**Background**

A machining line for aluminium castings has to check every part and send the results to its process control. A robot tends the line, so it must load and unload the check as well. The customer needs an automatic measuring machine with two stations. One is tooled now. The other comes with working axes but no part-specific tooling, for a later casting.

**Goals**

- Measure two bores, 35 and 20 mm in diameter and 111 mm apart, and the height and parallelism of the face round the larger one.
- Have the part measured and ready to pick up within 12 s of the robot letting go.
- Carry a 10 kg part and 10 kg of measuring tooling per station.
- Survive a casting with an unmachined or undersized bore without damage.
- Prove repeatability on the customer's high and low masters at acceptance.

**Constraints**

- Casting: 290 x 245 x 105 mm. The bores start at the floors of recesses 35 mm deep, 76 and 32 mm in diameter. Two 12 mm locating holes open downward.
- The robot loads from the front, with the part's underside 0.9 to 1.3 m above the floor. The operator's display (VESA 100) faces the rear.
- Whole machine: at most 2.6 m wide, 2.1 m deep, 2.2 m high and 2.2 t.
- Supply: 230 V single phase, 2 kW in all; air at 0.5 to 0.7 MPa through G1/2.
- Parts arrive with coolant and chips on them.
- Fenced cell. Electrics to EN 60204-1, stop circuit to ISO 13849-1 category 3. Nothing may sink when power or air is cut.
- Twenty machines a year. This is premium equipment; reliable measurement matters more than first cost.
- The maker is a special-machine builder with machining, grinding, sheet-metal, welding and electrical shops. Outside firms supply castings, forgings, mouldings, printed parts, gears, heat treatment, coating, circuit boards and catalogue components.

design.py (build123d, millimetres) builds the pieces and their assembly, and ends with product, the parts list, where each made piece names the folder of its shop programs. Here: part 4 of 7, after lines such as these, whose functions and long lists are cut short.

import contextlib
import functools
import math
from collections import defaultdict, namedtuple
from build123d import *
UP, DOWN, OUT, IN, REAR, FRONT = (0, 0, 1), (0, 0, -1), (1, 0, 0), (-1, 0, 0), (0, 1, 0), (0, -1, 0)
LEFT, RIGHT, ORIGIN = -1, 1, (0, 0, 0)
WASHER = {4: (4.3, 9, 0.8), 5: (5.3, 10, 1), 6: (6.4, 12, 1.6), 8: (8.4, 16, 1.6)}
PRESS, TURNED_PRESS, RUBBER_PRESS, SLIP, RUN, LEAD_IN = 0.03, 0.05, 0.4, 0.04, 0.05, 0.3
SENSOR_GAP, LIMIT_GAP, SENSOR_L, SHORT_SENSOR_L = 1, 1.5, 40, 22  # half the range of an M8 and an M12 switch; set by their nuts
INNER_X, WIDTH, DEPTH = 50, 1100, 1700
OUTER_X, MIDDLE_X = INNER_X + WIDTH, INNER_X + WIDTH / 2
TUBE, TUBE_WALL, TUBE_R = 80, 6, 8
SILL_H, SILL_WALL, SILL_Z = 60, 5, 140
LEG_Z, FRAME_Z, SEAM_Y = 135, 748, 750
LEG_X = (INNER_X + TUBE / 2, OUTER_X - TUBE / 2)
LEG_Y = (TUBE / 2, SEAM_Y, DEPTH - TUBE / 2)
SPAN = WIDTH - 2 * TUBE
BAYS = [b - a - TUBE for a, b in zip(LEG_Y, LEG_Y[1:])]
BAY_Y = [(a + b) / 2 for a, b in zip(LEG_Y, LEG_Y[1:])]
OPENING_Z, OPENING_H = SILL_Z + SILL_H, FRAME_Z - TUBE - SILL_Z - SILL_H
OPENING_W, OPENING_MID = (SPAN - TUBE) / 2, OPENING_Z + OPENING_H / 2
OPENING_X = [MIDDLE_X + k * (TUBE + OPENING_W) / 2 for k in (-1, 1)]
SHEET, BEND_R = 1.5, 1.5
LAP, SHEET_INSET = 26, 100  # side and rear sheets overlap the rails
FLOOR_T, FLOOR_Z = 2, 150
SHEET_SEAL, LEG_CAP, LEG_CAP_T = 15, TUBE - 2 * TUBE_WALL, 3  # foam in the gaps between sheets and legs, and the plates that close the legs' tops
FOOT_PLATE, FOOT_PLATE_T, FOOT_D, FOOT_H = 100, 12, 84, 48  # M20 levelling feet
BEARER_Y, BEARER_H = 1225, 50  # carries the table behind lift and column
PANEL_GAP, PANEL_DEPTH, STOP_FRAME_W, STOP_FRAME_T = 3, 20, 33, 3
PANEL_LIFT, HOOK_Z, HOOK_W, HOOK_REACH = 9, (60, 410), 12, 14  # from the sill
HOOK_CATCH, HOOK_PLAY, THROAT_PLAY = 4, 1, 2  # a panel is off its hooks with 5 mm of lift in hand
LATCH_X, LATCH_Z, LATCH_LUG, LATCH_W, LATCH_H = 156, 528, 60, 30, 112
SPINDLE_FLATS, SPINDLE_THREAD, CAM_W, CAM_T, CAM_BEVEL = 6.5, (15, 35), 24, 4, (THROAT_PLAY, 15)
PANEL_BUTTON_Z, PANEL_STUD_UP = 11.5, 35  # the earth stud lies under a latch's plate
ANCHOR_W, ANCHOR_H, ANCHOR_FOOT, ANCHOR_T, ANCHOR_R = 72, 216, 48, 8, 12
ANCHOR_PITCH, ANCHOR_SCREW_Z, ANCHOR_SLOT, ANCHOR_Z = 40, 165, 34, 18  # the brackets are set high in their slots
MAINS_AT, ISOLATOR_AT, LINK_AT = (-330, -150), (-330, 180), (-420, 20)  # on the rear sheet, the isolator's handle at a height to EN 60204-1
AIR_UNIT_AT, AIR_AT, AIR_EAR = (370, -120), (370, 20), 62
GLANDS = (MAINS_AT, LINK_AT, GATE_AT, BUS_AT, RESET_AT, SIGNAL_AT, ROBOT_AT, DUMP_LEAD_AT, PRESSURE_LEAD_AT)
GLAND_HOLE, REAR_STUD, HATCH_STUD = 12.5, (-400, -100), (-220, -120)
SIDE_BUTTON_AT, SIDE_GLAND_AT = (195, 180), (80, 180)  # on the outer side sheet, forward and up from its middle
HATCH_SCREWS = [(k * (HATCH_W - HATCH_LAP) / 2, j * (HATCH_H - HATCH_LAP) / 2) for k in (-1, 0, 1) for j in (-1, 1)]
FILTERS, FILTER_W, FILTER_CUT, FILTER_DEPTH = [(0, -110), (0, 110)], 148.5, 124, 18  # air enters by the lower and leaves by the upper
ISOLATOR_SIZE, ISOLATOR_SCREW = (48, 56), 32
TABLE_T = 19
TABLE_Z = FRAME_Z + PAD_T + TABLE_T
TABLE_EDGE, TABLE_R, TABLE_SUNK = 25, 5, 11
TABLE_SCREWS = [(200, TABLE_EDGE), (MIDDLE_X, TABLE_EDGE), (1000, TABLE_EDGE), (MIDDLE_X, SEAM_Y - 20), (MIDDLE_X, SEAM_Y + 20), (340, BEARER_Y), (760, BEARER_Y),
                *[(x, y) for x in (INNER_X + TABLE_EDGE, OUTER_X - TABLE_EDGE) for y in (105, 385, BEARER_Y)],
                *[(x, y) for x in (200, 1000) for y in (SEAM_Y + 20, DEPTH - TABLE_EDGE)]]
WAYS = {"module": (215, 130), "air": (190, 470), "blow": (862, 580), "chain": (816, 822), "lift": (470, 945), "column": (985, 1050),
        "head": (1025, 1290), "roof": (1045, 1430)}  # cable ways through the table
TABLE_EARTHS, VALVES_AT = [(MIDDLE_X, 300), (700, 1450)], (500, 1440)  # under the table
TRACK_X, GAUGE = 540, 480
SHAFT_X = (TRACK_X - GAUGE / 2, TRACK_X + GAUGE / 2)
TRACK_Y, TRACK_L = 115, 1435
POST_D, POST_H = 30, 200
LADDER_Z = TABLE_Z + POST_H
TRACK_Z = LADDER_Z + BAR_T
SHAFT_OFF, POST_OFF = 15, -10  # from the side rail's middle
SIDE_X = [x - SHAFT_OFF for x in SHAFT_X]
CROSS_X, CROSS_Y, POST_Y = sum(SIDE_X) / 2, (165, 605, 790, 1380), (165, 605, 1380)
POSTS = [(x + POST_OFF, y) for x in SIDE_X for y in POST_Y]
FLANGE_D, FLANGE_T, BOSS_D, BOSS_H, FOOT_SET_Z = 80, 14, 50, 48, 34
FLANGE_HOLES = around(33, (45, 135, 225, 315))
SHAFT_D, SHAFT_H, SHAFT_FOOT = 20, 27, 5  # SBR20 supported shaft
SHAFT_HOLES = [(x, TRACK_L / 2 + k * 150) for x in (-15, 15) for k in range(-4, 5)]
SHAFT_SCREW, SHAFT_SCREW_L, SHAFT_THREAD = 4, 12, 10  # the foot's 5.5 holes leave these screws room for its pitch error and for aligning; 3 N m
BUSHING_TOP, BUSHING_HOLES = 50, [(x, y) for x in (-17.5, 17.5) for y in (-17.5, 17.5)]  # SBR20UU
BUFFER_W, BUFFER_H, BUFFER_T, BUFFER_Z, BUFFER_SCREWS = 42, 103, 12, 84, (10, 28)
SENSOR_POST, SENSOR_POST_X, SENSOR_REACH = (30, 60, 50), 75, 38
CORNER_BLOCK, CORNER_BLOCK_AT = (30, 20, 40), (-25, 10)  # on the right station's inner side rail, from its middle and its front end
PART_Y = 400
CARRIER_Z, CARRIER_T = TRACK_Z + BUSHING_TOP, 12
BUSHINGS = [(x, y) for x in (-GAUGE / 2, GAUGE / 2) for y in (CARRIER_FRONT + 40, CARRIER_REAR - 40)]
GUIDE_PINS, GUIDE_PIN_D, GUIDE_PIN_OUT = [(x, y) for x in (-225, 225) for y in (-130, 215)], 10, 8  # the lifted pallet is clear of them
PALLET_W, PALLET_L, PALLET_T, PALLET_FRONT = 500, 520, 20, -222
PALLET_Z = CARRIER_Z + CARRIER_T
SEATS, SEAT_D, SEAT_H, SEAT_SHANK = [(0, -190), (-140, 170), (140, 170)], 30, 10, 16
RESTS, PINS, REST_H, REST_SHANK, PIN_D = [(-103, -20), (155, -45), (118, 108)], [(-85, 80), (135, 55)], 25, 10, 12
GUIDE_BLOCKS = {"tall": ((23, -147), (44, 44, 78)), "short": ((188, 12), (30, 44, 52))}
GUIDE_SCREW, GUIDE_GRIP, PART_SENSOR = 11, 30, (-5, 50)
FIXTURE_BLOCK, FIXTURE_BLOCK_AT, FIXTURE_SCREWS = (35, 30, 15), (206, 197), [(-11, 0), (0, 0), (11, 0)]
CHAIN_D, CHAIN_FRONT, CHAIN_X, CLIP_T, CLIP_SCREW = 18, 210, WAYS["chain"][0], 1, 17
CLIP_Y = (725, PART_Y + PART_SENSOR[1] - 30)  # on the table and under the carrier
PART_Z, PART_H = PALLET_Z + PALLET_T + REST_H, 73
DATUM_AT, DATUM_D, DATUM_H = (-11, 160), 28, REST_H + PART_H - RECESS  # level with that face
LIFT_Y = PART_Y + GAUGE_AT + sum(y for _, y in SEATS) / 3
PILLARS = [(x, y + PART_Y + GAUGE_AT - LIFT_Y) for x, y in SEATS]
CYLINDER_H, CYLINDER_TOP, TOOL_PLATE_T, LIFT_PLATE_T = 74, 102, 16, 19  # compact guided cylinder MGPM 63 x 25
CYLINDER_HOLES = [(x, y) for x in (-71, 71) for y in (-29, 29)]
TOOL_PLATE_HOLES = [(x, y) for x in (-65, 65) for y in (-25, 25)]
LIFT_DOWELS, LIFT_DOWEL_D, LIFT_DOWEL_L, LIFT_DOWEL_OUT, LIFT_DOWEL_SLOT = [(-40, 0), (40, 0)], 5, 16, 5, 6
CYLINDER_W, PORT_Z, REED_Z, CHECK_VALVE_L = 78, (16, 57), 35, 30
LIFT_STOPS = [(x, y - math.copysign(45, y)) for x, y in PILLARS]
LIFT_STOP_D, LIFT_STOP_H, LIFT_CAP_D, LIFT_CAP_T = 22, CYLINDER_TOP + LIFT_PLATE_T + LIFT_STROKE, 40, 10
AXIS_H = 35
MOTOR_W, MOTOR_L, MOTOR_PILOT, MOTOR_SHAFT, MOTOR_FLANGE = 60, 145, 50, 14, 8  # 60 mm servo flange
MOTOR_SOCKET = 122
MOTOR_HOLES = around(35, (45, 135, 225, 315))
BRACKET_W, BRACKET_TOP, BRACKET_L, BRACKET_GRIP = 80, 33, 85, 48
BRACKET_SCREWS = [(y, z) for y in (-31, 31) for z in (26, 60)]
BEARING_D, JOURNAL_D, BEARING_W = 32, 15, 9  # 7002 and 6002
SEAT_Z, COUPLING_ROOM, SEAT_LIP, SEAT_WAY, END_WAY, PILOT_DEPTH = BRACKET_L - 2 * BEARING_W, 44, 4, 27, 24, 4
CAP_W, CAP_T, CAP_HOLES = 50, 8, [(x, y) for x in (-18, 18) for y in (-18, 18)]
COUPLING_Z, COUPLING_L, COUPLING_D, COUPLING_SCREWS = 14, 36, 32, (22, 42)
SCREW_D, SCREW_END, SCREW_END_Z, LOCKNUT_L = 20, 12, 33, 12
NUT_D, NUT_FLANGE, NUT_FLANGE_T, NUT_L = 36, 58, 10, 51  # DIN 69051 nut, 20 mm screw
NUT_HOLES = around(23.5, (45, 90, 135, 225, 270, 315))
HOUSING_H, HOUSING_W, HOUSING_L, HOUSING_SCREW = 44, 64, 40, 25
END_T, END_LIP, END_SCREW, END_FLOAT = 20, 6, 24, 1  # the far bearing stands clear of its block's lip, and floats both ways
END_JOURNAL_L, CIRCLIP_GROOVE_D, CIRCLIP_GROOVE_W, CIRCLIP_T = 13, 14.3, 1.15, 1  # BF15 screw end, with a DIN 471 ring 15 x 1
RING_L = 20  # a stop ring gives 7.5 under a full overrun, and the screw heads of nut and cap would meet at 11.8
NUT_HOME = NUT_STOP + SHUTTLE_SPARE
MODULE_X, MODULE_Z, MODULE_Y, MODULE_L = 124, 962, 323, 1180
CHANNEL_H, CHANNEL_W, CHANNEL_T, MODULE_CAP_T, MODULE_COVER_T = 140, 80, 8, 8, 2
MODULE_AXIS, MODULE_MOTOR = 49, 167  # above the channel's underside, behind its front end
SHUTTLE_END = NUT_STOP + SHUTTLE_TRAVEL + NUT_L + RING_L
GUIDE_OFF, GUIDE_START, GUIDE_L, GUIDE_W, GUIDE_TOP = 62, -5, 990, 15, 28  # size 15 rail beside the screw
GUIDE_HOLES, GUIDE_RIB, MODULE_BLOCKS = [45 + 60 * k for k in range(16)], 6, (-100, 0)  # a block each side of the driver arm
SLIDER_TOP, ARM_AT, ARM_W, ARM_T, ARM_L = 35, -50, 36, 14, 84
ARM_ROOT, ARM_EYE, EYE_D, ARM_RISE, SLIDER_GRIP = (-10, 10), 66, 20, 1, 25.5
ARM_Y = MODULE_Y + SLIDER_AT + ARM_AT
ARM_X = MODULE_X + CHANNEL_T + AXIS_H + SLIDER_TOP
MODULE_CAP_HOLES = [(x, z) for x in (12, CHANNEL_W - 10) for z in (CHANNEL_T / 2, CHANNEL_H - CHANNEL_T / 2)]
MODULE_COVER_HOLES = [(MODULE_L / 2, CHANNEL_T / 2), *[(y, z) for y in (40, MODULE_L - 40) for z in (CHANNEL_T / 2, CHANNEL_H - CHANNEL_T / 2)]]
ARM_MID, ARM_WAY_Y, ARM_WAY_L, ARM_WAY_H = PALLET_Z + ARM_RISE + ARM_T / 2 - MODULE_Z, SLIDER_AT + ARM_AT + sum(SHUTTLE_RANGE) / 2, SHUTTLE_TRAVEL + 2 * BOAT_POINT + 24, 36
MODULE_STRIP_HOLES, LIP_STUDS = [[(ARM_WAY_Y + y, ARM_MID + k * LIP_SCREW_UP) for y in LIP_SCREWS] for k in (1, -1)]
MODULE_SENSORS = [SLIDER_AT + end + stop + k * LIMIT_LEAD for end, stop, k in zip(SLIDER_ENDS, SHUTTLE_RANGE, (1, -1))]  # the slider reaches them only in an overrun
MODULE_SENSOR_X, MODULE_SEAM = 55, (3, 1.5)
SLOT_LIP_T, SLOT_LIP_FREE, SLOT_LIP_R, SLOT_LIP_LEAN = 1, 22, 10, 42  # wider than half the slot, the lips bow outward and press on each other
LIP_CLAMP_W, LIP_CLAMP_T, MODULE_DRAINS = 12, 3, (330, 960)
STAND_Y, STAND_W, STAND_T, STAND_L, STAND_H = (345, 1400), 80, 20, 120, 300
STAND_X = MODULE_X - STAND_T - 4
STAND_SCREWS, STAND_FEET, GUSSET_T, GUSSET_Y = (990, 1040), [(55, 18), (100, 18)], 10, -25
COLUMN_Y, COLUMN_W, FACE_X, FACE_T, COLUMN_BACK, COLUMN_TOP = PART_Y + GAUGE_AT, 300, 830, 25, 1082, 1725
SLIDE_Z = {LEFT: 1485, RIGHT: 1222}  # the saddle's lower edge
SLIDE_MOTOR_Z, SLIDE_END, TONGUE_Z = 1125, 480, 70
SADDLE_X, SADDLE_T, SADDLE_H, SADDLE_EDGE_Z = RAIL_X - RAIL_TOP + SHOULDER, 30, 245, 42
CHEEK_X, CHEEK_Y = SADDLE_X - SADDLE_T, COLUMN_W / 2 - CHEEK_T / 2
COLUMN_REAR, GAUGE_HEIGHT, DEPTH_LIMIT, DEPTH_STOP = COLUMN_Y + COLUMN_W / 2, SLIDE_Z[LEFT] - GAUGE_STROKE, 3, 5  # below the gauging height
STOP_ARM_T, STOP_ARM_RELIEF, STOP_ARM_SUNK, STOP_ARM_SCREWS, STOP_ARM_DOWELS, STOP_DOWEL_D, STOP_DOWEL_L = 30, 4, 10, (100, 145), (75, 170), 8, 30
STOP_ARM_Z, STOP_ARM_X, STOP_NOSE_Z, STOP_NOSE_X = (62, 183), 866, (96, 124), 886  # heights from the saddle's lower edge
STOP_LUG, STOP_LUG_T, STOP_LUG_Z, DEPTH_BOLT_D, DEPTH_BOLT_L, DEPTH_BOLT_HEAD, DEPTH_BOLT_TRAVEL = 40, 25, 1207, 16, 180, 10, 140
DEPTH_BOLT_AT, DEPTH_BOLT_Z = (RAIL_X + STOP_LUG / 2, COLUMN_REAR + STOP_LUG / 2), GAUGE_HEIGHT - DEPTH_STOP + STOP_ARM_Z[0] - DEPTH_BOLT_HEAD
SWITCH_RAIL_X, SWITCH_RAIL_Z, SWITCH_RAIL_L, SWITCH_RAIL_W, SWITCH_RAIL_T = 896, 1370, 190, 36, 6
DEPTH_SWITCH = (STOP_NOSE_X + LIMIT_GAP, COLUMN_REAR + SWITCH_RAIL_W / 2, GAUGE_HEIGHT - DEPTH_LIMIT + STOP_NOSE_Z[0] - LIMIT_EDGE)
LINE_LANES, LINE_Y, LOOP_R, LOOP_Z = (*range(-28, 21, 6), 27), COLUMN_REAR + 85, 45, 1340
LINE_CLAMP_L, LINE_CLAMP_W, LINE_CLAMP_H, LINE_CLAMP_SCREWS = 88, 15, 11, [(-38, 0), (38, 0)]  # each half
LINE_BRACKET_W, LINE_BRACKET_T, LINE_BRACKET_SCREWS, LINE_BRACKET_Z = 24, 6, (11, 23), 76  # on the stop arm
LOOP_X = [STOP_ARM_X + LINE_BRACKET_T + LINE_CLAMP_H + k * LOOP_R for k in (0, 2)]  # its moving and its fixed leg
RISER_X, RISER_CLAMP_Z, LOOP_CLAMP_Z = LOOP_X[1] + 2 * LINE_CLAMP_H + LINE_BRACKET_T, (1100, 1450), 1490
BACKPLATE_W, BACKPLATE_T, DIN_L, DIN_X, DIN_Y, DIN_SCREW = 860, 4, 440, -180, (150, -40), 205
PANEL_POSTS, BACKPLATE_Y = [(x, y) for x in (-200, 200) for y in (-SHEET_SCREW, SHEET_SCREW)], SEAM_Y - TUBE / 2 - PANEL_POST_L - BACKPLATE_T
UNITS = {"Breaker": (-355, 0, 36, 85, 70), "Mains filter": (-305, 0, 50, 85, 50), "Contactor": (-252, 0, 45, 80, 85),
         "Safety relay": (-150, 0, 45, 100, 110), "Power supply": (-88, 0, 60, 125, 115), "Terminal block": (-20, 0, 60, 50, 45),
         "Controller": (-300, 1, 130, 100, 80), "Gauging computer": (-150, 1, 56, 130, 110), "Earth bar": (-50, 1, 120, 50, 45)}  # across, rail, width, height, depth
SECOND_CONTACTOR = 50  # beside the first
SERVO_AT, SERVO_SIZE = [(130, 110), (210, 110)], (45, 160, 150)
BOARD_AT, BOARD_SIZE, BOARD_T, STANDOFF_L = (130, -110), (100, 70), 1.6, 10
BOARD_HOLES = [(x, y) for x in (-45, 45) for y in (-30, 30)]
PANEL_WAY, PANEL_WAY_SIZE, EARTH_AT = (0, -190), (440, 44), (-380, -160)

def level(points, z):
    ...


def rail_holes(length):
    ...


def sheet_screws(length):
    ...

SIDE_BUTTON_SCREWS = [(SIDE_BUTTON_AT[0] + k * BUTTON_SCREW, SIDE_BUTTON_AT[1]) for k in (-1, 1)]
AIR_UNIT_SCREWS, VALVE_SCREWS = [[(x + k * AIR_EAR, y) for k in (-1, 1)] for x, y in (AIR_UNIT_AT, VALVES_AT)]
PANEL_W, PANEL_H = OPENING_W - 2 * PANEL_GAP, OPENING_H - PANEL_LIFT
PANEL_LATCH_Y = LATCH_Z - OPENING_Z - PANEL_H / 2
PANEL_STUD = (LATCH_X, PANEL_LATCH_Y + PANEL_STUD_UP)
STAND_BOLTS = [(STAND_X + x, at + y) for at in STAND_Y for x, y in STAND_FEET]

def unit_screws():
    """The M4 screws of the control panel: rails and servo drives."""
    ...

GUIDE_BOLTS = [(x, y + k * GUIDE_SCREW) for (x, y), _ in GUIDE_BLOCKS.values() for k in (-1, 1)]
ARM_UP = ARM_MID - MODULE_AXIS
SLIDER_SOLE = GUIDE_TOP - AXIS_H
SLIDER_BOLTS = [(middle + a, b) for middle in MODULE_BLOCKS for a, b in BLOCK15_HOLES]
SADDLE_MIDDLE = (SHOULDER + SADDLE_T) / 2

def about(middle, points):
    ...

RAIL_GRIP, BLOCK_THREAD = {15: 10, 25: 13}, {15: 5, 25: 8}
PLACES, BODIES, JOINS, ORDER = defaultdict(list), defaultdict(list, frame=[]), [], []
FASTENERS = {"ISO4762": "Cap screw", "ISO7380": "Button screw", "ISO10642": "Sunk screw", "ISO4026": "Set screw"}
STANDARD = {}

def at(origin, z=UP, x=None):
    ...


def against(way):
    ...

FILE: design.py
class Station:
    """Takes places as they are in the right station, and mirrors them for the left. flip: the piece's axis across which it is symmetric."""

    def __init__(self, side):
        self.side, self.hand = side, "left" if side == LEFT else "right"
        self.steps, self.base, self.body, self.named = ORDER, Plane.XY, "frame", defaultdict(list)

    def point(self, p):
        x, y, z = self.base.from_local_coords(tuple(p))
        return [round(self.side * x, 4), round(y, 4), round(z, 4)]

    def way(self, v):
        x, y, z = self.base.x_dir * v[0] + self.base.y_dir * v[1] + self.base.z_dir * v[2]
        return [round(self.side * x, 6), round(y, 6), round(z, 6)]

    def add(self, name, place, flip="x", body=None):
        place = place if isinstance(place, Plane) else at(place, UP, OUT)
        x, z = Vector(self.way(tuple(place.x_dir))), Vector(self.way(tuple(place.z_dir)))
        if self.side == LEFT:
            x, z = -x if flip == "x" else x, -z if flip == "z" else z
        PLACES[name].append(Plane(self.point(place.origin), x, z).location)
        copy = f"{name}-{len(PLACES[name])}"
        BODIES[body or self.body].append(copy)
        return copy

    def step(self, copies, way=UP, travel=150, path=None, turn=None):
        """turn: the point, axis and angle by which it first swings out of its place."""
        moves = {"path": [self.way(v) for v in path]} if path else {"from": self.way(way), "travel": travel}
        if turn:
            moves["turn"] = {"at": self.point(turn[0]), "axis": self.way(turn[1]), "angle": self.side * turn[2]}
        self.steps.append({"put": copies, **moves})
        return copies

    def put(self, name, *places, flip="x", body=None, **moves):
        return self.step([self.add(name, p, flip, body) for p in places], **moves)

    def screws(self, m, length, points, way=DOWN, kind="ISO4762", body=None, washers=False, **moves):
        """Points lie under the heads, or under their washers; way is the way they are driven."""
        if washers:
            self.put(f"Washer M{m}", *[at(p, against(way)) for p in points], body=body, way=against(way), travel=10)
            points = [tuple(Vector(p) - Vector(way) * WASHER[m][2]) for p in points]
        name = f"{FASTENERS[kind]} M{m}x{length}"
        STANDARD[name] = f"{kind} M{m}x{length}"
        return self.put(name, *[at(p, against(way)) for p in points], body=body, **{"way": against(way), "travel": length + 2, **moves})

    @contextlib.contextmanager
    def group(self, name, **moves):
        """What is put in this block is built on the bench, and goes in as one."""
        outer, self.steps, name = self.steps, [], f"{self.hand} {name}"
        yield
        outer.append({"group": name, "steps": self.steps})
        self.steps = outer
        self.step([f"@{name}"], **moves)

    @contextlib.contextmanager
    def on(self, base=None, body=None):
        before = self.base, self.body
        self.base, self.body = base or self.base, body or self.body
        yield
        self.base, self.body = before

    def link(self, name):
        return f"{self.hand} {name}"


def join(kind, some, others):
    JOINS.extend([a, b, kind] for a in some for b in others)


def pair(kind, some, others):
    JOINS.extend([a, b, kind] for a, b in zip(some, others))


def earth_point(s, name, origin, way, tail, sheet=None, thick=SHEET):
    """A ring terminal on a spot that is masked from the coat: on a stud pressed into a sheet, or under a screw of its own."""
    base = Plane(s.base.location * at(origin, way, tuple(Vector(tail).cross(Vector(way)))).location)
    with s.on(base):
        if sheet:
            join("press", s.put("Earth stud", (0, 0, -thick), way=DOWN, travel=20), sheet)
        s.put("Earth lug", (0, 0, 0), travel=20)
        if sheet:
            s.put("Earth nut", (0, 0, 1), travel=20)
        else:
            s.screws(5, 8, [(0, 0, 1)], kind="ISO7380")
    s.named["earths"].append((name, s.body, base))


def build_frame(s):
    """MIG welded and stress relieved; then the pads are faced level, the holes drilled and tapped, and the whole is powder coated."""
    leg_z, top_z, sill_z = (LEG_Z + FRAME_Z) / 2, FRAME_Z - TUBE / 2, SILL_Z + SILL_H / 2
    inset = (FOOT_PLATE - TUBE) / 2
    feet = [(x + k * inset, y + j * inset) for y, j in zip(LEG_Y, (1, 0, -1)) for x, k in zip(LEG_X, (1, -1))]
    plates = s.put("Foot plate", *level(feet, LEG_Z - FOOT_PLATE_T))
    legs = s.put("Front leg", *[at((x, LEG_Y[0], leg_z), OUT, UP) for x in LEG_X], flip="z")
    legs = s.named["legs"] = legs + s.put("Leg", *[at((x, y, leg_z), OUT, UP) for y in LEG_Y[1:] for x in LEG_X], flip="z")
    pair("weld", plates, legs)
    pair("weld", s.put("Leg cap", *[(x, y, FRAME_Z - LEG_CAP_T) for y in LEG_Y for x in LEG_X]), legs)
    rails = {}
    for kind, z in (("sill", sill_z), ("top rail", top_z)):
        for k, y in enumerate(LEG_Y):
            rails[kind, k] = s.put(f"Cross {kind}", at((MIDDLE_X, y, z), UP, IN if k == 2 else OUT), travel=700)
            join("weld", rails[kind, k], legs[2 * k:2 * k + 2])
        for k, (size, y) in enumerate(zip(("Short", "Long"), BAY_Y)):
            for j, (x, along) in enumerate(zip(LEG_X, (FRONT, REAR))):
                rails[kind, k, j] = s.put(f"{size} {kind}", at((x, y, z), UP, along), travel=700)
                join("weld", rails[kind, k, j], legs[2 * k + j:2 * k + j + 3:2])
            if kind == "sill":
                floor = s.put(f"{size} floor", (MIDDLE_X, y, FLOOR_Z), travel=700)
                join("weld", floor, rails[kind, k, 0] + rails[kind, k, 1])
    mullion = s.put("Mullion", at((MIDDLE_X, LEG_Y[0], OPENING_MID), IN, UP), flip="z", way=FRONT)
    join("weld", mullion, rails["sill", 0] + rails["top rail", 0])
    for x, leg in zip(OPENING_X, legs):
        frame = s.put("Stop frame", at((x, PANEL_DEPTH + STOP_FRAME_T / 2, OPENING_MID), FRONT, OUT), way=FRONT)
        join("weld", frame, [leg, *mullion, *rails["sill", 0], *rails["top rail", 0]])
        s.named["stop frames"] += frame
    posts = s.put("Panel post", *[at((MIDDLE_X + x, SEAM_Y - TUBE / 2, OPENING_MID + z), FRONT, OUT) for x, z in PANEL_POSTS], path=[(0, -20, 0), (0, 0, 700)])
    pair("weld", posts, [rails["top rail" if z > 0 else "sill", 1][0] for _, z in PANEL_POSTS])
    bearer = s.put("Table bearer", (MIDDLE_X, BEARER_Y, FRAME_Z - BEARER_H / 2))
    join("weld", bearer, rails["top rail", 1, 0] + rails["top rail", 1, 1])
    for x, y in TABLE_SCREWS:
        across = [rails["top rail", k] for k, leg_y in enumerate(LEG_Y) if abs(y - leg_y) < TUBE / 2]
        along = [rails["top rail", int(y > SEAM_Y), j] for j, leg_x in enumerate(LEG_X) if abs(x - leg_x) < TUBE / 2]
        join("weld", s.put("Table pad", (x, y, FRAME_Z)), [*across, *along, bearer][0])
    for k, foot in enumerate(feet):
        with s.group(f"foot {k + 1}", way=DOWN, travel=60):
            s.put("Levelling foot", (*foot, 0))
            s.put("Foot nut", (*foot, LEG_Z - FOOT_PLATE_T - 18))
    s.put("Anchor bracket", *[at((x, 0, ANCHOR_Z), UP, IN) for x in LEG_X], way=FRONT)
    s.screws(6, 16, [(x + k * ANCHOR_PITCH / 2, -ANCHOR_T, ANCHOR_SCREW_Z) for x in LEG_X for k in (-1, 1)], REAR, washers=True)
    earth_point(s, "frame", (MIDDLE_X, TUBE, OPENING_MID), REAR, DOWN)
    s.named["front rails"] = rails["sill", 0] + rails["top rail", 0]
    s.named["rim"] = [rails[key][0] for key in rails if key[0] == "top rail" and key != ("top rail", 1)]


BACKPLATE = at((MIDDLE_X, BACKPLATE_Y, OPENING_MID), FRONT, OUT)
REAR_SHEET = at((MIDDLE_X, DEPTH - TUBE - SHEET, OPENING_MID), FRONT, OUT)


def seal_sheet(s, length, legs):
    """A strip of foam on each leg, which the sheet's end lies against."""
    for k, leg in zip((-1, 1), legs):
        join("glue", s.put("Sheet seal", (k * (length - SHEET_SEAL) / 2, 0, 0), way=(-k, 0, 0), travel=30), [leg])


def build_sides(s):
    """The short sheets are lowered in; the long ones go in flat through the rear, under the bearer, and are stood up. The outer front one carries a stop button."""
    for size, bay, y, legs in zip(("Short", "Long"), BAYS, BAY_Y, (s.named["legs"][:4], s.named["legs"][2:])):
        for x, k in ((LEG_X[0] + TUBE / 2, 1), (LEG_X[1] - TUBE / 2, -1)):
            button = size == "Short" and k < 0
            moves = dict(path=[(0, 0, 5), (0, 700, 0)]) if size == "Short" else dict(turn=((0, -OPENING_H / 2 - LAP, SHEET), OUT, 90), path=[(0, 100, 50), (1000 * k, 0, 0)])
            with s.on(at((x, y, OPENING_MID), (k, 0, 0), (0, k, 0))):
                seal_sheet(s, bay, legs[::2] if k > 0 else legs[::-2])
                s.put(f"{'Button' if button else size} side sheet", (0, 0, SHEET / 2), flip="z", **moves)
                s.screws(5, 8, level(sheet_screws(bay), SHEET), kind="ISO7380")
                if button:
                    s.put("Cable gland", at((*SIDE_GLAND_AT, 0), DOWN), way=DOWN)
                    s.put("Gland nut", (*SIDE_GLAND_AT, SHEET))
                    s.put("Stop button", at((*SIDE_BUTTON_AT, 0), DOWN, REAR), way=DOWN)
                    s.screws(6, 16, level(SIDE_BUTTON_SCREWS, -5), UP)
                    s.put("Button nut", *level(SIDE_BUTTON_SCREWS, SHEET))

def build_cabinet(s):
    with s.on(REAR_SHEET.offset(-SHEET)):
        seal_sheet(s, SPAN, s.named["legs"][4:])
    with s.on(REAR_SHEET):
        with s.group("rear sheet", path=[(0, 0, 90), (0, 700, 0)]):
            sheet = s.put("Rear sheet", (0, 0, -SHEET / 2), flip="z")
            join("press", s.put("Clinch nut", *level(HATCH_SCREWS + AIR_UNIT_SCREWS, 0)), sheet)
            earth_point(s, "rear sheet", (*REAR_STUD, 0), UP, FRONT, sheet)
            s.put("Air inlet", at((*AIR_AT, -SHEET), DOWN), way=DOWN)
            s.put("Inlet nut", (*AIR_AT, 0))
            s.put("Dump valve", at((*AIR_AT, -SHEET - 20), DOWN, IN), way=DOWN)
            s.put("Air unit", at((*AIR_UNIT_AT, -SHEET), DOWN, IN), way=DOWN)
            s.screws(5, 10, level(AIR_UNIT_SCREWS, -SHEET - 4), UP, "ISO7380")
            s.put("Cable gland", *[at((*p, -SHEET), DOWN) for p in GLANDS], way=DOWN)
            s.put("Gland nut", *level(GLANDS, 0))
            s.put("Isolator", at((*ISOLATOR_AT, -SHEET), DOWN, OUT), way=DOWN)
            s.screws(4, 8, [(ISOLATOR_AT[0] + k * ISOLATOR_SCREW, ISOLATOR_AT[1], 0) for k in (-1, 1)], kind="ISO7380")
        s.screws(5, 8, level(sheet_screws(SPAN), 0), kind="ISO7380", path=[(0, 0, 70), (0, 700, 0)])
        with s.group("hatch", way=DOWN):
            hatch = s.put("Hatch", (0, 0, -1.5 * SHEET), flip="z")
            earth_point(s, "hatch", (*HATCH_STUD, -SHEET), UP, REAR, hatch)
            join("snap", s.put("Vent filter", *[at((*p, -2 * SHEET), DOWN, IN) for p in FILTERS], way=DOWN), hatch)
        s.screws(5, 6, level(HATCH_SCREWS, -2 * SHEET), UP, "ISO7380")
    with s.on(BACKPLATE):
        with s.group("control panel", path=[(0, 0, 30), (0, 700, 0)]):
            plate = s.put("Backplate", (0, 0, -BACKPLATE_T / 2), flip="z")
            earth_point(s, "backplate", (*EARTH_AT, 0), UP, OUT, plate, BACKPLATE_T)
            studs = about(BOARD_AT, BOARD_HOLES)
            join("press", s.put("Standoff", *level(studs, -BACKPLATE_T)) + s.put("Edge trim", (*PANEL_WAY, 0)), plate)
            s.put("Probe board", (*BOARD_AT, STANDOFF_L - BACKPLATE_T))
            s.screws(3, 6, level(studs, STANDOFF_L - BACKPLATE_T + BOARD_T))
            rails = s.put("Mounting rail", *[(DIN_X, y, 0) for y in DIN_Y])
            s.screws(4, 6, level(unit_screws()["rails"], 1), kind="ISO7380")
            for name, (x, row, *_) in UNITS.items():
                if name != "Gauging computer" or s.side == LEFT:
                    join("snap", s.put(name, *[(x + shift, DIN_Y[row], 0) for shift in (0, SECOND_CONTACTOR)[:1 + (name == "Contactor")]]), [rails[row]])
            s.put("Servo drive", *level(SERVO_AT, 0))
            s.screws(4, 8, level(unit_screws()["drives"], 4))
        s.screws(5, 10, level(PANEL_POSTS, 0), kind="ISO7380", path=[(0, 0, 200), (0, 700, 0)])
    for name, x, frame in zip(("inner", "outer"), OPENING_X, s.named["stop frames"]):
        join("glue", s.put("Panel seal", at((x, SHEET, OPENING_MID), REAR, IN), way=FRONT), [frame])
        with s.on(at((x, 0, OPENING_Z + PANEL_H / 2), REAR, IN), s.link(f"{name} panel")):
            build_panel(s, name)
    join("glue", s.put("Table seal", (MIDDLE_X, DEPTH / 2, FRAME_Z)), s.named["rim"])
    under = TABLE_Z - TABLE_T
    for name, rear, earth in zip(("Front", "Rear"), (False, True), TABLE_EARTHS):
        with s.group(f"{name.lower()} table"):
            table = s.put(f"{name} table {s.hand}", (MIDDLE_X, SEAM_Y * rear, under))
            earth_point(s, "table", (*earth, under), DOWN, FRONT)
            for way in (way for way, (_, y) in WAYS.items() if (y > SEAM_Y) == rear):
                unused = s.side == RIGHT and way in ("chain", "head")
                join("press", s.put("Blind seal" if unused else f"{way.capitalize()} seal", (*WAYS[way], TABLE_Z)), table)
            if rear:
                s.put("Valve manifold", at((*VALVES_AT, under), DOWN, OUT), way=DOWN)
                s.screws(5, 12, level(VALVE_SCREWS, under - 4), UP)
                build_lift(s, table)
    s.screws(10, 20, level(TABLE_SCREWS, TABLE_Z - TABLE_SUNK))
    s.put("Chain clip", (CHAIN_X - CLIP_SCREW, CLIP_Y[0], TABLE_Z), flip="y")
    s.screws(5, 8, [(CHAIN_X - CLIP_SCREW, CLIP_Y[0], TABLE_Z + CLIP_T)], kind="ISO7380")


def build_panel(s, name):
    """A front panel is pushed in high and drops on the sill, its hooks behind the stop frame; two cams draw it tight on its seal. They are fitted and set from inside while the table is off."""
    grip, latches = PANEL_DEPTH + STOP_FRAME_T, []
    bodies = {x: s.link(f"{name} latch {k}") for k, x in enumerate((-LATCH_X, LATCH_X), 1)}
    with s.group(f"{name} panel", path=[(0, PANEL_LIFT - HOOK_PLAY, 0), (0, 0, -150)]):
        sheet = s.put("Front panel", (0, 0, 0))
        earth_point(s, "panel", (s.side * PANEL_STUD[0], PANEL_STUD[1], SHEET), UP, (-s.side, 0, 0), sheet)
        for k in (-1, 1):  # rubber buttons centre it in its opening
            join("glue", s.put("Panel button", *[at((k * PANEL_W / 2, y, PANEL_BUTTON_Z), (-k, 0, 0)) for y in rail_holes(PANEL_H)], way=(k, 0, 0), travel=10), sheet)
        for x, body in bodies.items():
            unit = s.step([s.add("Latch", (x, PANEL_LATCH_Y, 0)), s.add("Latch spindle", (x, PANEL_LATCH_Y, 0), body=body)], DOWN)
            s.put("Latch nut", (x, PANEL_LATCH_Y, SHEET))
            s.put("Grip nut", at((x, PANEL_LATCH_Y, grip), DOWN), body=body)
            latches.append((body, s.point((x, PANEL_LATCH_Y, 0)), unit))
    for x, body in bodies.items():
        s.put("Latch cam", at((x, PANEL_LATCH_Y, grip), UP, (x, 0, 0)), flip="y", body=body, path=[(0, 0, 90), (0, 400, 0)])
        s.put("Grip nut", (x, PANEL_LATCH_Y, grip + CAM_T), body=body, path=[(0, 0, 90), (0, 400, 0)])
    s.named["panels"].append((s.body, s.point((0, -PANEL_H / 2, PANEL_DEPTH / 2)), sheet, latches))


def build_lift(s, table):
    """Dowels place the cylinder on the table and the lift plate on the cylinder; the pillars are pressed into it."""
    with s.on(at((TRACK_X, LIFT_Y, TABLE_Z), UP, OUT)):
        join("press", s.put("Lift dowel", *level(LIFT_DOWELS, LIFT_DOWEL_OUT - LIFT_DOWEL_L)), table)
        s.named["lift"] = s.step([s.add("Lift cylinder", (0, 0, 0)), s.add("Lift rods", (0, 0, 0), body=s.link("lift"))])
        s.screws(10, 35, level(CYLINDER_HOLES, -TABLE_T), UP)
        s.put("Check valve", *[at((0, -CYLINDER_W / 2, z), FRONT, OUT) for z in PORT_Z], way=FRONT, travel=30)
        s.put("Lift stop", *level(LIFT_STOPS, 0))
        s.screws(10, 35, level(LIFT_STOPS, -TABLE_T), UP)
        with s.on(body=s.link("lift")):
            with s.group("lift table"):
                plate = s.put("Lift plate", (0, 0, CYLINDER_TOP))
                s.named["pillars"] = s.put("Lift pillar", *level(PILLARS, CYLINDER_TOP + LIFT_PLATE_T))
                join("press", s.named["pillars"] + s.put("Lift dowel", *level(LIFT_DOWELS, CYLINDER_TOP - LIFT_DOWEL_OUT), way=DOWN), plate)
            s.screws(10, 35, level(TOOL_PLATE_HOLES, CYLINDER_TOP + LIFT_PLATE_T))
        s.named["lift stop"] = plate + s.put("Lift stop cap", *level(LIFT_STOPS, LIFT_STOP_H))[:1]
        s.screws(10, 25, level(LIFT_STOPS, LIFT_STOP_H + LIFT_CAP_T))


def build_track(s):
    s.put("Post foot", *level(POSTS, TABLE_Z))
    s.screws(8, 25, [(a + x, b + y, TABLE_Z + FLANGE_T) for a, b in POSTS for x, y in FLANGE_HOLES])
    s.put("Post", *level(POSTS, TABLE_Z))
    s.screws(8, 10, [(x, y - (POST_D - RUN) / 2 - 10, TABLE_Z + FOOT_SET_Z) for x, y in POSTS], REAR, "ISO4026")
    s.put("Cross member", *[(CROSS_X, y, LADDER_Z) for y in CROSS_Y], flip="y")
    s.put(f"Side rail {s.hand}", *[at((x, TRACK_Y, LADDER_Z), UP, REAR) for x in SIDE_X], flip="y")
    s.screws(10, 30, [(x + POST_OFF, y, TRACK_Z) for x in SIDE_X for y in CROSS_Y], kind="ISO10642")
    s.put("Lap nut", *[at((x + POST_OFF, y, LADDER_Z), DOWN) for x in SIDE_X for y in CROSS_Y if y not in POST_Y], way=DOWN, travel=30)
    s.put("Supported shaft", *[(x, TRACK_Y, TRACK_Z) for x in SHAFT_X])
    s.put("Shaft screw", *[(a + x, TRACK_Y + y, TRACK_Z + SHAFT_FOOT) for a in SHAFT_X for x, y in SHAFT_HOLES], travel=SHAFT_SCREW_L + 2)
    if s.side == LEFT:
        build_carrier(s)
    for y, way in ((TRACK_Y, FRONT), (TRACK_Y + TRACK_L, REAR)):
        for x in SHAFT_X:
            with s.on(at((x, y, LADDER_Z), way, (-way[1], 0, 0))):
                with s.group(f"buffer {len(s.named['buffers']) + 1}"):
                    s.put("Buffer block", (0, 0, 0))
                    s.named["buffers"] += s.put("Buffer", at((0, BUFFER_Z, 0), DOWN), way=DOWN)
                    s.screws(8, 16, [(0, BUFFER_Z, BUFFER_T - 7)])
                s.screws(6, 16, [(0, z, BUFFER_T - 6.5) for z in BUFFER_SCREWS])
    x, y = CROSS_X - s.side * SENSOR_POST_X, CROSS_Y[0]
    s.put("Sensor post", (x, y, TRACK_Z), path=[(0, 0, 1), (0, -120, 0)])
    s.put("Proximity switch", (x, y + SENSOR_REACH, PALLET_Z - SENSOR_GAP), way=DOWN, travel=70)
    s.put("Switch nut", (x, y + SENSOR_REACH, TRACK_Z + SENSOR_POST[2]))
    s.screws(6, 45, [(x, y, TRACK_Z + GUIDE_GRIP)])
    if s.side == RIGHT:
        corner = about((SIDE_X[0], TRACK_Y), [CORNER_BLOCK_AT])
        s.put("Corner block", *level(corner, TRACK_Z))
        s.screws(6, 45, level(corner, TRACK_Z + GUIDE_GRIP))


def build_carrier(s):
    with s.on(at((TRACK_X, PART_Y, 0), UP, OUT), s.link("shuttle")):
        s.put("Ball bushing", *level(BUSHINGS, TRACK_Z), way=FRONT, travel=650)
        with s.group("carrier"):
            s.named["carrier"] = s.put("Carrier", (0, 0, CARRIER_Z))
            join("press", s.put("Guide pin", *level(GUIDE_PINS, CARRIER_Z)), s.named["carrier"])
            clip = (CHAIN_X - CLIP_SCREW - TRACK_X, CLIP_Y[1] - PART_Y)
            s.put("Chain clip", at((*clip, CARRIER_Z), DOWN, OUT), flip="y", way=DOWN)
            s.screws(5, 8, [(*clip, CARRIER_Z - CLIP_T)], UP, "ISO7380")
        s.screws(6, 20, [(a + x, b + y, PALLET_Z) for a, b in BUSHINGS for x, y in BUSHING_HOLES], kind="ISO10642")


def tooled(points, z):
    """Pallet and head exist in the left station only, and their sizes run the way they lie there."""
    return [(-x, y, z) for x, y in points]


def build_pallet(s):
    top = PALLET_Z + PALLET_T
    with s.on(at((TRACK_X, PART_Y, 0), UP, OUT), "pallet"):
        with s.group("pallet", travel=60):
            pallet = s.named["pallet"] = s.put("Pallet", (0, 0, PALLET_Z))
            s.named["seats"] = s.put("Pallet seat", *[at(p, UP, (-x, y, 0)) for p, (x, y) in zip(tooled(SEATS, PALLET_Z), PILLARS)], way=DOWN)
            rests = s.put("Part rest", *tooled(RESTS, top))
            first, second = tooled(PINS, top)
            pins = s.put("Locating pin", first) + s.put("Diamond pin", at(second, UP, Vector(first) - Vector(second)))
            join("press", s.named["seats"] + rests + pins + s.put("Datum post", *tooled([DATUM_AT], top)), pallet)
            s.put("Proximity switch", *tooled([PART_SENSOR], PART_Z - SENSOR_GAP))
            s.put("Switch nut", *tooled([PART_SENSOR], top))
            for kind, (place, _) in GUIDE_BLOCKS.items():
                s.put(f"{kind.capitalize()} guide block", *tooled([place], top))
            s.screws(6, 45, tooled(GUIDE_BOLTS, top + GUIDE_GRIP))
            s.put("Fixture block", *tooled([FIXTURE_BLOCK_AT], top))
            s.screws(5, 25, tooled(about(FIXTURE_BLOCK_AT, FIXTURE_SCREWS), top + FIXTURE_BLOCK[2]))
        join("rests", s.put("Casting", (0, 0, PART_Z), travel=80), rests)


def build_drive(s, axis, nut, end):
    """Motor, coupling, bearings, screw and nut, in the drive's own coordinates; nut: where its flange begins."""
    rotor, mover, kind = s.link(f"{axis} screw"), s.link(axis), axis.capitalize()
    s.put("Motor bracket", (0, 0, 0), flip="y")
    for z in (SEAT_Z, SEAT_Z + BEARING_W):
        s.step([s.add("Thrust bearing outer", (0, 0, z)), s.add("Thrust bearing inner", (0, 0, z), body=rotor)])
    cap = s.put("Bearing cap", (0, 0, BRACKET_L))
    s.screws(4, 16, level(CAP_HOLES, BRACKET_L + CAP_T), kind="ISO7380")
    if axis == "shuttle":
        s.named["rings"] = s.put("Stop ring", (0, 0, BRACKET_L + CAP_T))
        join("glue", s.named["rings"], cap)
    with s.group(f"{axis} screw set"):
        unit = s.step([s.add(f"{kind} screw", (0, 0, 0), "y", rotor), s.add(f"{kind} nut", (0, 0, nut), "y", mover)])
        s.put("Nut housing", (0, 0, nut + NUT_FLANGE_T), flip="y", body=mover, travel=end + 30 - nut)
        s.screws(6, 20, level(NUT_HOLES, nut), UP, body=mover)
    s.put("Locknut", (0, 0, SEAT_Z - LOCKNUT_L), body=rotor, way=DOWN)
    with s.group(f"{axis} end block"):
        holder = s.put("End block", (0, 0, end), flip="y")
        if axis == "shuttle":
            s.named["rings"] = s.named["rings"] + s.put("Stop ring", (0, 0, end - RING_L), way=DOWN)
            join("glue", s.named["rings"][1:], holder)
    shoulder = end + END_LIP + END_FLOAT
    rings = s.step([s.add("End bearing outer", (0, 0, shoulder)), s.add("End bearing inner", (0, 0, shoulder), body=rotor)])
    join("press", rings[1:], unit[:1])  # with the screw's other end on the anvil; the outer ring floats
    join("snap", s.put("Circlip", (0, 0, shoulder + BEARING_W + CIRCLIP_GROOVE_W - CIRCLIP_T), flip="y", body=rotor, travel=20), unit[:1])
    s.put("Coupling", (0, 0, 0), flip="y", body=rotor, way=DOWN)
    motor = s.step([s.add("Motor", (0, 0, 0)), s.add("Motor shaft", (0, 0, 0), "y", rotor)], DOWN)
    s.screws(5, 18, level(MOTOR_HOLES, -MOTOR_FLANGE), UP)
    s.screws(5, 10, [(d / 2 - 1 + 10, 0, z) for d, z in zip((MOTOR_SHAFT, SCREW_END), COUPLING_SCREWS)], IN, "ISO4026", rotor)
    s.named[axis] = {"motor": motor, "unit": unit, "at": s.point((0, 0, 0)), "axis": s.way(UP)}


def bolt_drive(s, end):
    grip = BRACKET_GRIP - AXIS_H
    s.screws(6, 55, [(grip, y, z) for y, z in BRACKET_SCREWS] + [(grip, k * END_SCREW, end + END_T / 2) for k in (-1, 1)], IN)


SHUTTLE_DRIVE = at((MODULE_X + CHANNEL_T + AXIS_H, MODULE_Y + MODULE_MOTOR, MODULE_Z + MODULE_AXIS), REAR, OUT)
MODULE_SENSOR_Z = MODULE_Z + MODULE_AXIS + GUIDE_OFF + 19 + SENSOR_GAP
SLIDE_DRIVE = at((FACE_X + FACE_T + AXIS_H, COLUMN_Y, SLIDE_MOTOR_Z), UP, OUT)


def close_module(s, arm):
    """The lower lip is clamped on studs in the cover, the upper one by the strip's screws."""
    inside = MODULE_X + CHANNEL_W
    face, middle = inside + MODULE_COVER_T, (MODULE_Y + ARM_WAY_Y, MODULE_Z + ARM_MID)
    sheet, lip, outside = at((inside + MODULE_COVER_T / 2, MODULE_Y, MODULE_Z), OUT, REAR), at((face, *middle), OUT, REAR), face + SLOT_LIP_T + LIP_CLAMP_T
    upper, lower = ("Slot lip", "Mating slot lip")[::s.side]
    def places(holes, x):
        return [(x, MODULE_Y + y, MODULE_Z + z) for y, z in holes]
    with s.group("module cover", path=[(5, 0, 0), (0, 0, -150)]):
        cover = s.put("Module cover", sheet, flip="z")
        join("press", s.put("Lip stud", *[at(p, OUT) for p in places(LIP_STUDS, inside)], way=IN), cover)
        lips = s.put(lower, lip, flip="y", way=OUT)
        s.put("Lip clamp", at((face + SLOT_LIP_T, *middle), OUT, FRONT), way=OUT)
        s.put("Lip nut", *[at(p, OUT) for p in places(LIP_STUDS, outside)], way=OUT, travel=20)
    s.screws(4, 10, places(MODULE_COVER_HOLES, face), IN, "ISO7380")
    s.put("Module strip", sheet, flip="z")
    lips = lips + s.put(upper, lip, flip="y")
    s.put("Lip clamp", at((face + SLOT_LIP_T, *middle), OUT, REAR))
    s.screws(4, 14, places(MODULE_STRIP_HOLES, outside), IN, "ISO7380")
    s.named["lips"] = [[one, copy] for one in lips for copy in arm]


def build_module(s):
    mover, middle = s.link("shuttle"), NUT_HOME + NUT_FLANGE_T + HOUSING_L / 2
    for y in STAND_Y:
        with s.group(f"stand {y}", travel=350):
            base = s.put("Stand base", at((STAND_X, y, TABLE_Z + STAND_T / 2), UP, OUT), flip="z")
            upright = s.put("Stand upright", at((MODULE_X - STAND_T / 2, y, TABLE_Z + STAND_T), OUT, UP), flip="z")
            gusset = s.put("Stand gusset", at((MODULE_X, y + GUSSET_Y, TABLE_Z + STAND_T), FRONT, OUT), flip="z")
            join("weld", base, upright + gusset)
            join("weld", upright, gusset)
    s.screws(8, 35, level(STAND_BOLTS, TABLE_Z + STAND_T), washers=True)
    with s.group("module", travel=200):
        channel = s.put(f"Module body {s.hand}", at((MODULE_X, MODULE_Y, MODULE_Z), OUT, REAR), flip="y")
        join("press", s.put("Grommet", at((MODULE_X + CHANNEL_T + AXIS_H, MODULE_Y + MODULE_MOTOR - MOTOR_SOCKET, MODULE_Z + CHANNEL_H), UP, FRONT), flip="y"), channel)
        with s.on(SHUTTLE_DRIVE):
            s.put("Module rail", at((-AXIS_H, -GUIDE_OFF, GUIDE_START), UP, FRONT), way=OUT)
            s.screws(4, 16, [(RAIL_GRIP[15] - AXIS_H, -GUIDE_OFF, GUIDE_START + z) for z in GUIDE_HOLES], IN)
            for z in MODULE_BLOCKS[::-1]:
                s.put("Module block", at((-AXIS_H, -GUIDE_OFF, middle + z), UP, FRONT), body=mover, way=DOWN, travel=350)
            with s.group("shuttle drive", way=OUT):
                build_drive(s, "shuttle", NUT_HOME, SHUTTLE_END)
            bolt_drive(s, SHUTTLE_END)
            with s.on(body=mover):
                s.put("Slider shim", at((HOUSING_H / 2, 0, middle), OUT, UP), flip="y", way=OUT)
                with s.group("slider", way=OUT):
                    s.put(f"Slider {s.hand}", at((0, 0, middle), OUT, UP), flip="y")
                    arm = s.put("Driver arm", at((SLIDER_TOP, ARM_T / 2 - ARM_UP, middle + ARM_AT), FRONT, OUT), flip="y", way=OUT)
                    join("press", s.put("Driver bush", at((SLIDER_TOP + ARM_EYE, ARM_T / 2 + ARM_RISE - ARM_UP, middle + ARM_AT), FRONT), way=FRONT), arm)
                    arm = arm + s.screws(6, 40, [(SLIDER_TOP - 28, -ARM_UP, middle + ARM_AT + a) for a in ARM_ROOT], OUT)
                s.screws(4, 30, [(SLIDER_SOLE + SLIDER_GRIP, -GUIDE_OFF + b, middle + a) for a, b in SLIDER_BOLTS], IN)
                s.screws(6, 16, [(SLIDER_TOP - 7, k * HOUSING_SCREW, middle + 4) for k in (-1, 1)], IN)
        for y, way in ((MODULE_Y, FRONT), (MODULE_Y + MODULE_L, REAR)):
            s.put("Module cap", at((MODULE_X, y, MODULE_Z + CHANNEL_H / 2), way, OUT), flip="y", way=way)
            s.screws(4, 16, [(MODULE_X + x, y + way[1] * MODULE_CAP_T, MODULE_Z + z) for x, z in MODULE_CAP_HOLES], against(way), "ISO7380")
        close_module(s, arm)
        s.put("Module switch", *[at((MODULE_X + MODULE_SENSOR_X, MODULE_Y + y, MODULE_SENSOR_Z), DOWN) for y in MODULE_SENSORS])
        s.put("Switch nut", *[(MODULE_X + MODULE_SENSOR_X, MODULE_Y + y, MODULE_Z + CHANNEL_H) for y in MODULE_SENSORS])
    s.screws(8, 30, [(MODULE_X - STAND_T, y, z) for y in STAND_Y for z in STAND_SCREWS], OUT, washers=True)
    if s.side == LEFT:
        s.screws(8, 25, [(ARM_X + ARM_EYE, ARM_Y, PALLET_Z + ARM_T + 2 * ARM_RISE)], body=mover)


def weld_lugs(s, face, side):
    """What the tooled column carries on its rear side"""
    s.named["stop lug"] = s.put("Stop lug", (*DEPTH_BOLT_AT, STOP_LUG_Z), way=REAR)
    rail = s.put("Switch rail", at((SWITCH_RAIL_X, DEPTH_SWITCH[1], SWITCH_RAIL_Z), OUT, UP), way=REAR)
    brackets = s.put("Line bracket", *[at((LOOP_X[1] + LINE_CLAMP_H, LINE_Y, z), OUT, REAR) for z in (*RISER_CLAMP_Z, LOOP_CLAMP_Z)], flip="y", way=REAR)
    join("weld", s.named["stop lug"], face)
    join("weld", s.named["stop lug"] + rail + brackets, side)


def line_clamp(s, middle, way, along, screw):
    """Two halves that meet at `middle`, screwed down against `way`."""
    with s.on(Plane(s.base.location * at(middle, way, along).location)):
        for half in (DOWN, UP):
            s.put("Line clamp", at(ORIGIN, half, OUT), flip="y", travel=30)
        s.screws(5, screw, level(LINE_CLAMP_SCREWS, LINE_CLAMP_H))


def build_depth_stop(s):
    """Bolt and switch are set on the masters; for a shorter head they go down until the slide has its whole stroke."""
    with s.group("depth stop", travel=40):
        bolt = s.put("Depth bolt", (*DEPTH_BOLT_AT, DEPTH_BOLT_Z), body="depth stop")
        nut = s.put("Depth nut", (*DEPTH_BOLT_AT, STOP_LUG_Z + STOP_LUG_T), body="depth lock nut", way=DOWN)
    s.named["depth stop"] = bolt + nut
    _, y, z = DEPTH_SWITCH
    with s.group("depth switch", way=OUT, travel=20):
        s.put("Limit switch", at(DEPTH_SWITCH, IN))
        s.put("Limit switch nut", at((SWITCH_RAIL_X + SWITCH_RAIL_T, y, z), OUT), way=IN)
    s.put("Limit switch nut", at((SWITCH_RAIL_X, y, z), IN), way=IN, travel=20)
    line_clamp(s, (LOOP_X[1], LINE_Y, LOOP_CLAMP_Z), IN, REAR, 30)
    for z in RISER_CLAMP_Z:
        line_clamp(s, (RISER_X, LINE_Y, z), OUT, REAR, 30)

def build_stop_arm(s):
    """Two dowels carry the blow of the depth stop into the saddle. The arm also holds the moving end of the lines' loop."""
    x, z0 = SADDLE_X - SADDLE_MIDDLE, SLIDE_Z[LEFT]
    with s.group("stop arm", way=REAR, travel=40):
        s.named["stop arm"] = s.put("Stop arm", at((CHEEK_X, COLUMN_REAR, z0), REAR, OUT), flip="y")
        s.put("Loop bracket", at((STOP_ARM_X, LINE_Y, z0 + LINE_BRACKET_Z), OUT, REAR), flip="y", way=OUT)
        s.screws(5, 16, [(STOP_ARM_X + LINE_BRACKET_T, COLUMN_REAR + y, z0 + LINE_BRACKET_Z) for y in LINE_BRACKET_SCREWS], IN)
        line_clamp(s, (LOOP_X[0], LINE_Y, z0 + LINE_BRACKET_Z), OUT, REAR, 30)
    s.screws(8, 35, [(x, COLUMN_REAR + STOP_ARM_T - STOP_ARM_SUNK, z0 + z) for z in STOP_ARM_SCREWS], FRONT)
